Hi, we need a straight cable ladder section, the open overhead kind with two side rails and rungs, for crews fitting out data centres and telecom rooms. It's indoors only, hung from the ceiling or laid on wall brackets and rack tops. Their complaint about fixed ladders is that a rung always sits where a cable bundle has to come down. They want to shift rungs on site with one hand tool, with live cables already lying there, and open a clear gap of at least 400 mm for a drop while keeping the full load rating. They'd also like to add a rung or take one out later.

Supports are 1.5 m apart and the cable weighs up to 175 kg a metre. Nothing may yield at 1.5 times that, and sag at the plain load should stay under 14 mm. Before anyone moves a rung, the cable needs support at least every 350 mm, with nothing sharp against it. Crews will reuse their splices, hangers and brackets, which fit side rails 38.1 mm high and 9.53 mm thick, 381 mm over the outside. Nothing may stand above or below the rails, or more than 8 mm out from their outer faces. Their ground lugs take two 5/16 in bolts on 25.4 mm centres. Every rung must be bonded to both rails, at 0.1 ohm or less a joint. Make the section between 2.7 and 3.4 m long, and no more than 10.5 kg so one person can lift it into place.

We expect to sell 20,000 sections a year. The maker is a metal sections shop. One set of tooling has to serve the other widths we'll want later, and assembly is two people at a bench with hand-held tools and no welding.

**Design reasoning**

**What the cable does to the ladder**

I space the rungs at 304.8 mm, inside the 350 mm limit. Each then carries 175 × 0.3048 × 9.81 = 523 N, or 262 N at each end if the cable is spread evenly across. When a drop is opened, the rung beside it supports up to 356 mm of cable, which makes 610 N. The next rung supports 254 mm, or 218 N at each end.

With every rung in place, the worst case for a rail is a 1.5 m span with five rungs on it, one of them at the middle. The moment is 2.5 × 262 × 0.75 − 262 × (0.305 + 0.610) = 252 N m. The ladder's own weight brings it to about 256 N m. Beside an open drop, with a support close to the gap's middle, it is (305 × 0.242 + 218 × 0.445 + 262 × (0.750 + 0.445 + 0.140)) / 2 = 260 N m, or 264 N m with the ladder's weight.

**Where a movable rung can sit**

Welded rungs can't move, and the bench has no welding. Rungs clamped on top of the rails would move easily, but a 20.3 mm rung on a 38.1 mm rail stands 58.4 mm high, and nothing may rise above the rails.

So the rungs go between the rails. Each rail is a channel with its open side inward, and the rung ends lie in its slot. One screw through the web holds each end. With the screws out, the rung slides along the slot and is fixed again at another pair of holes. The lug already wants holes on 25.4 mm centres, so one row at that pitch serves both lug and rungs.

**A rail that must fit 38.1 × 9.53 mm**

The envelope is fixed, so stiffness has to come from the material and the shape. Aluminium loses: even a solid bar of that size has 43,900 mm⁴ and, at 70 GPa, would sag about 19 mm. Solid steel is stiff enough, but two bars weigh 17 kg.

A lipped channel in 2.3 mm steel strip has about 21,900 mm⁴. It sags 5 × 0.873 × 1500⁴ / (384 × 210,000 × 21,900) = 12.5 mm. Loading it rung by rung makes that 12.7 mm, or 13.4 mm if the steel's modulus is only 200 GPa. Beside an open drop the two figures are 13.3 and 13.9 mm. Strip of 1.8 mm in the same outline would sag about 14.3 mm and miss. Thicker strip doesn't fit: two bends with inside radii of one thickness take up four thicknesses, which is 9.2 mm here and 10 mm with 2.5 mm strip.

At a hole the section modulus is about 1,056 mm³, so the stress is 264,000 / 1,056 = 250 MPa. S355, the shop's nearest grade, would yield at 1.42 times the load, short of 1.5. I therefore order the strip as S550MC, which yields at 2.2 times. That leaves room to rate the section at 196 kg/m on 1,524 mm, or 590 N a rung. There the stress is 281 MPa with every rung in place, and S550MC yields at 1.95 times the load, though the sag rises to about 16 mm.

The top flange turns down into a 7 mm lip. The bottom flange turns up and curls back toward the web, which makes a ledge 9.6 mm above the underside. Between them is a slot 21.5 mm high. The holes are 9 mm across, for M8 clearance, and also pass the 5/16 in lug bolts. Ten of the 119 are square, to mark the standard rung positions. The pattern is symmetric end for end, so one piece serves both sides.

**A rung that brings its own thread**

A steel tube rung would need a threaded insert fitted at each end. An aluminium extrusion can carry the screw bore along its whole length, so nothing is drilled or tapped. The rung is 6063-T6, a hollow T with a flat head 38.1 mm wide for the cables and a keel below. Its long edges are rounded to 1.5 mm.

With 610 N all at mid-length, the moment is 610 × 0.376 / 4 = 57 N m. On about 690 mm³ that is 83 MPa, against a yield of at least 170 MPa.

The bore is 7.4 mm, the core size for a thread-forming M8, and closed all round so that the screw can't spread it. It lies 2 mm above the rung's middle. A rung or rail fitted upside down then misses its hole by at least 3.2 mm and takes no screw.

**One screw an end**

The screw is a bought thread-forming M8 × 20 to DIN 7500, with a T40 recess. Of its length, 17.7 mm enters the rung, 15.2 mm of that behind the tapered tip. At 20 N m I estimate 8 kN of clamp and 1.2 kN of friction, against 305 N at the worst rung end, or 610 N if all the cable lies at one side. Both estimates need a test. If a joint does slip, the keel lands on the ledge within 0.4 mm.

One screw alone would let the rung roll. The wide head sits just under the lip, which stops it at about two degrees once painted.

Paint would insulate the joint, so a ring 14 mm across and 0.3 mm high under the screw head cuts through it. It bears outside the square hole's corners, which reach 11.9 mm across. The formed thread bites bare aluminium.

**Opening a drop under live cables**

The fitter cuts the ties on a rung and takes out its two screws. The rung stays captive between lips, ledges and webs, and slides. Moving two neighbours four holes apart, 101.6 mm each, widens the clear gap from 266.7 to 469.9 mm.

An end rung would slide right out of an open end and fall. A stop therefore closes each slot at its last hole: a 20 mm length of the rung's extrusion, held by the same screw. Both rails need one, or the rung could swing out past a single stop. An end rung can still move three holes outward, 76.2 mm, which with four holes for its neighbour opens 444.5 mm. Where a butted splice needs the place, the stops come off, as the slot then runs on into the next section.

The screws draw the webs against the rung ends, so a freed rung has hardly any end play. Rungs are sawn within ±0.2 mm, and a long one rubs. If it binds, the fitter slackens its neighbours.

**Tooling for 20,000 sections**

That is 40,000 rails, or 121 km of strip, which justifies a set of rolls. The strip is punched flat, roll formed, cut to length, deburred and powder coated. Holes therefore stay about three thicknesses clear of the bends, and the lip keeps one thickness of flat. The section is lopsided and needs many light passes.

The 200,000 rungs are extruded, sawn and powder coated. The die wants nearly even walls, here 1.8 mm and up, and no very small voids, so the keel has its own cell. Another ladder width needs only another saw length. The stops are sawn from the same extrusion and tumbled before coating, since a cable may touch their inner ends.

Four coats of about 0.08 mm take 0.32 mm from the rung's 1.2 mm of play in the slot. The rest is for scatter from rolling and extrusion.

**Putting it together**

Lay one rail in a jig with its slot facing inward. Push in ten rungs at the square holes and a stop at each end hole, and start twelve screws, which hold them in line. Close the second rail over the free ends, push in its two stops, start its screws, check that the frame is square, and tighten all twenty-four.

**Check against the brief**

- **Drop:** the gap is met, 470 mm clear, or 445 mm beside an end rung, with one T40 driver, apart from cutting the cable ties. The full rating there depends on the sag, below. Sliding a rung under a full load of cable is to be tested. Four holes is a rule, not a stop, and needs a label on the rail, which the model lacks; only at an open end do stops across the slots keep a freed rung from sliding right out. The screws come out loose above live racks, so each section is to be packed with a plastic catch tray that hooks onto the rail under the screw being undone.
- **Adding or removing rungs:** met, with effort. An end rung slides out at an open end once the two stops there are off. A stop tips out of its slot when its screw is out, so the fitter must hold it or it falls on the racks; the catch tray must be made to reach under it too. An inner one must be swivelled with its neighbours slackened, which spreads the webs 1.9 mm. I give no rating with a rung missing.
- **Strength at 1.5 times load:** met by calculation for rails in S550MC and for rungs; local buckling and the grip of the joints are still to be tested. A section made in S355 misses and must not be sold at this rating. Strength and sag both assume cable spread evenly across; piled against one rail, it nearly doubles that rail's load and breaks both limits. That stays open: I have to ask the buyer whether crews can keep the cable spread, and if not, the supports must stand closer.
- **Sag:** not shown. The sums give 12.7 to 13.4 mm, and up to 13.9 mm beside an open drop, but for strip of full thickness and without the holes. Before release I must work it out with holes and the thinnest strip the order allows, and if it misses, order a closer thickness or, where that isn't enough, agree a shorter span with the buyer. Two drops, one at each end of a span, give 13.8 to 14.5 mm, which can miss; they need a shorter span or a limit of one drop a span, a choice to put to the buyer.
- **Cable support:** met, 304.8 mm, and 292 mm across a butted splice.
- **Nothing sharp:** met on the rungs by their rounded edges, and on the lip by the strip's. Paint draws thin over a sharp edge and wouldn't make a burr safe, so the strip is ordered with its slit edges rounded, which costs a little more. The rails' cut ends aren't covered by that and must be deburred before coating.
- **Rail size and width:** met, 38.1 × 9.53 mm and 381 mm.
- **Projections:** met. The rungs stay within the rails' height and the screw heads stand out 6 mm.
- **Ground lug:** the bolts fit. The rail is painted all over, so the lug needs toothed nuts or a scraped seat.
- **Bond of 0.1 ohm:** to be tested.
- **Length and mass:** met, 3,035 mm and 9.3 kg.
- **Tooling and bench work:** met, with one set of rolls and one die for all widths, and no welding.

Powder reaches only part of the inside of the curled foot. I accept that because the ladder is for indoor use.

I haven't yet drawn the catch tray, and the model that follows leaves it out. I won't release the section without it.

design.py (build123d, millimetres) builds the pieces and their assembly, and ends with product, the parts list, where each made piece names the folder of its shop programs. Its other words: bodies: what moves as one, the first standing still; joints: a tree, each at 0 in the pose drawn; stops: copies that meet at the end of a range; order: each copy with the way it comes from, and how far; show: about six seconds of the product at work; stands: false if it is held, hung or bolted down; mounted: what a wall, door or bench holds; carries: the load of its use; yearly: how many are made in a year; spec: the ratings, loads, sizes and flows of such a product; tools: tool points with their payload; tolerances: datums, sizes and fits that matter, by piece.

FILE: design.py
"""Adjustable cable runway: two roll-formed stringers and ten extruded rungs that are screwed on at any pair of holes."""
from build123d import *

INCH = 25.4
LENGTH = 119.5 * INCH
WIDTH = 15 * INCH  # over the webs
RUNGS = 10
RUNG_PITCH = 12 * INCH

# Rung: a hollow T
RUNG_W = 1.5 * INCH
RUNG_H = 20.3
HEAD_H = 9.5
RUNG_WALL = 1.8
RUNG_L_BAND = 0.2  # plus or minus, on its length
RUNG_R = 1.5  # edges that cables lie on
STOP_L = 20  # a short length of the same extrusion, tumbled, closes each end of a slot and covers its screw's tip
KEEL_ROOT, KEEL_FOOT = 12.7, 9  # widths
BORE = 7.4  # core size for a thread-forming M8 in aluminium
BORE_RISE = 2  # over the rung's middle: a rung or stringer that is upside down takes no screw
BOSS_D = 12  # metal round the bore, closed so that the screw can't spread it
NECK_W = 8  # joins the boss to the top wall
CELL_W = 5.4  # the cell in the keel
CELL_R = 0.6

# Stringer: a lipped channel in the 1-1/2 x 3/8 in runway envelope that splices and hangers fit
STRINGER_H, STRINGER_W = 1.5 * INCH, 0.375 * INCH
COIL = "S550MC to EN 10149-2, slit edges rounded"  # the high-strength low-alloy strip that is ordered; cables touch the lip's edge
STRIP_T = 2.3
BEND_R = STRIP_T  # inside, the least that the coil takes
LIP = 7  # turned down over the rung's head, which it keeps from rolling
LEDGE_W = 4.7  # curled in under the rung's keel; the foot stays open to the wash
KEEL_PLAY, LIP_PLAY = 0.4, 0.8  # before coating; the slit edge of the lip strays the most
HOLES = 119
HOLE_PITCH = INCH  # also takes a ground strap's two-hole lug, 5/16 in on 1 in centres, bonded on site by toothed nuts in the slot
HOLE = 9  # M8 clearance, round or square
SQUARE_R = 1

# Screw: DIN 7500 thread-forming M8 x 20, pan head, six-lobe recess T40, tightened to 20 N m
SCREW_D, SCREW_L, SCREW_PITCH = 8, 20, 1.25
SCREW_HEAD_D, SCREW_HEAD_H = 16, 6
SCREW_RIM_H, CROWN_D = 3, 8
RING_D, RING_W, RING_H = 14, 0.4, 0.3  # under the head: cuts through the thickest coat, bears on the steel and bonds rung to stringer
TIP_D, TIP_L = 6.6, 2.5  # forming lead
RECESS_D, RECESS_DEPTH, FLUTE_D, FLUTE_CIRCLE = 6.75, 3.3, 2.8, 7.65

LEDGE_H = STRINGER_H - LIP - LIP_PLAY - RUNG_H - KEEL_PLAY
RUNG_Z = LEDGE_H + KEEL_PLAY + RUNG_H / 2
HOLE_Z = RUNG_Z + BORE_RISE
# The middle of the strip, (y, z), from the ledge's edge round to the lip's
WEB_Y, LIP_Y = STRIP_T / 2, STRINGER_W - STRIP_T / 2
FOOT_Z, LEDGE_Z, TOP_Z = STRIP_T / 2, LEDGE_H - STRIP_T / 2, STRINGER_H - STRIP_T / 2
STRIP_PATH = [(STRINGER_W - LEDGE_W, LEDGE_Z), (LIP_Y, LEDGE_Z), (LIP_Y, FOOT_Z), (WEB_Y, FOOT_Z), (WEB_Y, TOP_Z), (LIP_Y, TOP_Z), (LIP_Y, STRINGER_H - LIP)]
RUNG_L = WIDTH - 2 * STRIP_T  # the screws draw the webs against its ends
HOLE_X = [(i - (HOLES - 1) / 2) * HOLE_PITCH for i in range(HOLES)]
RUNG_X = [(i - (RUNGS - 1) / 2) * RUNG_PITCH for i in range(RUNGS)]
STOP_X = [HOLE_X[0], HOLE_X[-1]]
ROUND_X = [x for x in HOLE_X if all(abs(x - square) > HOLE for square in RUNG_X)]


def make_stringer():
    """Along x, the web's outer face on y = 0, the slot toward +y."""
    with BuildPart() as stringer:
        with BuildSketch(Plane.YZ):
            with BuildLine():
                FilletPolyline(*STRIP_PATH, radius=BEND_R + STRIP_T / 2)
            trace(line_width=STRIP_T)
        extrude(amount=LENGTH / 2, both=True)
        # square holes under the screw heads mark the standard rung positions
        with BuildSketch(Plane.XZ):
            with Locations([(x, HOLE_Z) for x in ROUND_X]):
                Circle(HOLE / 2)
            with Locations([(x, HOLE_Z) for x in RUNG_X]):
                RectangleRounded(HOLE, HOLE, SQUARE_R)
        extrude(amount=-STRIP_T, mode=Mode.SUBTRACT)
    return stringer.part


def make_rung(length=RUNG_L):
    """Along y, the origin at half its height. A short one is an end stop."""
    top, under_head = RUNG_H / 2, RUNG_H / 2 - HEAD_H
    cell_top, cell_floor = BORE_RISE - BOSS_D / 2, RUNG_WALL - top
    with BuildPart() as rung:
        with BuildSketch(Plane.XZ) as section:
            Polygon((0, -top), (KEEL_FOOT / 2, -top), (KEEL_ROOT / 2, under_head), (RUNG_W / 2, under_head), (RUNG_W / 2, top), (0, top), align=None)
            mirror(about=Plane.YZ)
            fillet(section.vertices(), RUNG_R)
            # the hollow head, parted into two cells by the boss and its neck
            with Locations((0, top - HEAD_H / 2)):
                Rectangle(RUNG_W - 2 * RUNG_WALL, HEAD_H - 2 * RUNG_WALL, mode=Mode.SUBTRACT)
                Rectangle(NECK_W, HEAD_H - 2 * RUNG_WALL)
            with Locations((0, BORE_RISE)):
                Circle(BOSS_D / 2)
            fillet([v for cell in section.face().inner_wires() for v in cell.vertices()], CELL_R)
            # the closed screw bore, and the cell that keeps the keel's walls even
            with Locations((0, BORE_RISE)):
                Circle(BORE / 2, mode=Mode.SUBTRACT)
            with Locations((0, (cell_top + cell_floor) / 2)):
                RectangleRounded(CELL_W, cell_top - cell_floor, CELL_R, mode=Mode.SUBTRACT)
        extrude(amount=length / 2, both=True)
    return rung.part


def make_screw():
    """The ring under the head bears on z = 0, the shank points to -z."""
    with BuildPart() as screw:
        with BuildSketch(Plane.XZ):
            with BuildLine():
                Polyline((CROWN_D / 2, SCREW_HEAD_H), (0, SCREW_HEAD_H), (0, -SCREW_L), (TIP_D / 2, -SCREW_L), (SCREW_D / 2, TIP_L - SCREW_L),
                         (SCREW_D / 2, RING_H), (SCREW_HEAD_D / 2, RING_H), (SCREW_HEAD_D / 2, SCREW_RIM_H))
                RadiusArc((CROWN_D / 2, SCREW_HEAD_H), (SCREW_HEAD_D / 2, SCREW_RIM_H), SCREW_HEAD_D / 2)
            make_face()
        revolve(axis=Axis.Z)
        with BuildSketch():
            Circle((RING_D + RING_W) / 2)
            Circle((RING_D - RING_W) / 2, mode=Mode.SUBTRACT)
        extrude(amount=RING_H)
        with BuildSketch(Plane.XY.offset(SCREW_HEAD_H)):
            Circle(RECESS_D / 2)
            with PolarLocations(FLUTE_CIRCLE / 2, 6):
                Circle(FLUTE_D / 2, mode=Mode.SUBTRACT)
        extrude(amount=-RECESS_DEPTH, mode=Mode.SUBTRACT)
    return screw.part


if __name__ == "__main__":
    stringer, rung, stop, screw = make_stringer(), make_rung(), make_rung(STOP_L), make_screw()
    assembly = Compound(children=[
        Location((0, -WIDTH / 2, 0)) * stringer,  # Stringer-1
        Location((0, WIDTH / 2, 0), (0, 0, 180)) * stringer,  # Stringer-2
        *[Location((x, 0, RUNG_Z)) * rung for x in RUNG_X],  # Rung
        *[Location((x, -WIDTH / 2, HOLE_Z), (90, 0, 0)) * screw for x in RUNG_X],  # Screw
        *[Location((x, WIDTH / 2, HOLE_Z), (-90, 0, 0)) * screw for x in RUNG_X],  # Screw
        *[Location((x, side * (WIDTH / 2 - STRIP_T - STOP_L / 2), RUNG_Z)) * stop for side in (-1, 1) for x in STOP_X],  # Stop
        *[Location((x, -WIDTH / 2, HOLE_Z), (90, 0, 0)) * screw for x in STOP_X],  # Screw
        *[Location((x, WIDTH / 2, HOLE_Z), (-90, 0, 0)) * screw for x in STOP_X],  # Screw
    ])

GREY = "#8e8e8e paint"
RUNG_LOAD = 590  # N on each rung, all at once: 196 kg of cable a metre
SCREW_OUT = 20 * 360  # turned until its tip is clear of the web
TO_NEXT_RUNG = RUNG_PITCH - RUNG_W
TO_STOP = STOP_X[-1] - RUNG_X[-1] - RUNG_W
NUMBERS = range(1, RUNGS + 1)
# Two on the near stringer, then two on the far one
END_STOPS = [f"Stop-{n}" for n in range(1, 5)]
STOP_SCREWS = [f"Screw-{n + 2 * RUNGS}" for n in range(1, 5)]

# With both its screws out, a rung slides until it meets its neighbour or the end stops; it is fixed again at a pair of holes.
# The webs spring aside for a rung that is a little long.
# An inner rung is added or removed by slackening its neighbours and swivelling it; only the slide is a joint
bodies, joints, stops = {"stringers": ["Stringer-1", "Stringer-2", *END_STOPS, *STOP_SCREWS]}, [], []
for n, x in zip(NUMBERS, RUNG_X):
    screws = {f"near screw {n}": (f"Screw-{n}", -1), f"far screw {n}": (f"Screw-{n + RUNGS}", 1)}
    ends = {n - 1: -TO_NEXT_RUNG if n > 1 else -TO_STOP, n + 1: TO_NEXT_RUNG if n < RUNGS else TO_STOP}
    bodies[f"rung {n}"] = [f"Rung-{n}"]
    joints.append({"name": f"rung {n}", "type": "slide", "on": "stringers", "moves": f"rung {n}", "at": [x, 0, RUNG_Z], "axis": [1, 0, 0],
                   "range": list(ends.values()), "comes_out": False, "after": dict.fromkeys(screws, SCREW_OUT), "holds_by": [f"Screw-{n}", "Stringer-1"]})
    stops += [{"joint": f"rung {n}", "at": at, "between": [f"Rung-{n}", {0: "Stop-1", RUNGS + 1: "Stop-2"}.get(other, f"Rung-{other}")]} for other, at in ends.items()]
    for name, (copy, side) in screws.items():
        bodies[name] = [copy]
        joints.append({"name": name, "type": "screw", "on": f"rung {n}", "moves": name, "at": [x, side * WIDTH / 2, HOLE_Z], "axis": [0, side, 0],
                       "pitch": SCREW_PITCH, "range": [0, SCREW_OUT], "comes_out": True})

# A cable drop is opened by moving each of the two middle rungs four holes, as far as the load rating allows.
DROP_SHIFT = 4 * HOLE_PITCH
MIDDLE_SCREWS = [f"{side} screw {n}" for side in ("near", "far") for n in (5, 6)]

product = {
    "name": "Adjustable cable runway section",
    "yearly": 20000,
    "pieces": {
        # 281 MPa at the rated load and span: S550MC yields at 1.95 times that load; S355, the shop's nearest grade, yields at 1.26 and is fully plastic at 1.7
        "Stringer": {"folder": "stringer", "material": "structural steel S355", "order_as": COIL, "finish": GREY},
        "Rung": {"folder": "rung", "material": "aluminium 6063-T6", "finish": GREY},
        "Stop": {"folder": "stop", "material": "aluminium 6063-T6", "finish": GREY},
        "Screw": {"bought": "thread-forming screw DIN 7500 M8x20, pan head T40 with paint-cutting ring", "material": "case-hardened steel", "finish": "zinc steel", "grams": 14,
                  "threads": [{"male": True, "d": SCREW_D, "pitch": -SCREW_PITCH, "from": [0, 0, 0], "to": [0, 0, -SCREW_L]}]},
    },
    "bodies": bodies,
    "joints": joints,
    "stops": stops,
    "order": [
        {"put": ["Stringer-1"]},
        {"put": [f"Rung-{n}" for n in NUMBERS] + END_STOPS[:2], "from": [0, 1, 0], "travel": 30},
        {"put": [f"Screw-{n}" for n in NUMBERS] + STOP_SCREWS[:2], "from": [0, -1, 0], "travel": 30},
        # the near screws hold the rungs in line for the second stringer
        {"put": ["Stringer-2"], "from": [0, 1, 0], "travel": 30},
        {"put": END_STOPS[2:], "from": [0, -1, 0], "travel": 30},
        {"put": [f"Screw-{n + RUNGS}" for n in NUMBERS] + STOP_SCREWS[2:], "from": [0, 1, 0], "travel": 30},
    ],
    "show": [
        {"move": dict.fromkeys(MIDDLE_SCREWS, SCREW_OUT), "seconds": 2},
        {"move": {"rung 5": -DROP_SHIFT, "rung 6": DROP_SHIFT}, "seconds": 2},
        {"move": dict.fromkeys(MIDDLE_SCREWS, 0), "seconds": 2},
    ],
    "carries": [{"on": [f"Rung-{n}"], "newtons": RUNG_LOAD} for n in NUMBERS],
    "stands": False,
    "mounted": ["Stringer-1", "Stringer-2"],  # clamped only at the building's hangers or brackets, 1524 apart at the rated load
    # Rungs are sawn against one stop, so that a freed one slides between the webs that the others hold.
    "tolerances": {"Rung": {"datums": [[0, -RUNG_L / 2, RUNG_H / 2 - RUNG_WALL]], "features": [{"at": [0, RUNG_L / 2, RUNG_H / 2 - RUNG_WALL], "place": RUNG_L_BAND}]}},
    "spec": {
        "size": [LENGTH, WIDTH + 2 * SCREW_HEAD_H, STRINGER_H],
        "grams": 9300,
        "mates": [["Stringer-1", "holes 25.4"]],  # two-hole ground lug
        # Only an end rung leaves in a straight line, at an open end, with the two stops there taken off; its two screws come right out, as the holes are separate.
        "swap": {"pull": [1, 0, 0], "grip": "Rung-10", "release": "near screw 10", "tools": True, "undo": ["Screw-10", "Screw-20", "Screw-22", "Screw-24", "Stop-2", "Stop-4"]},
    },
}
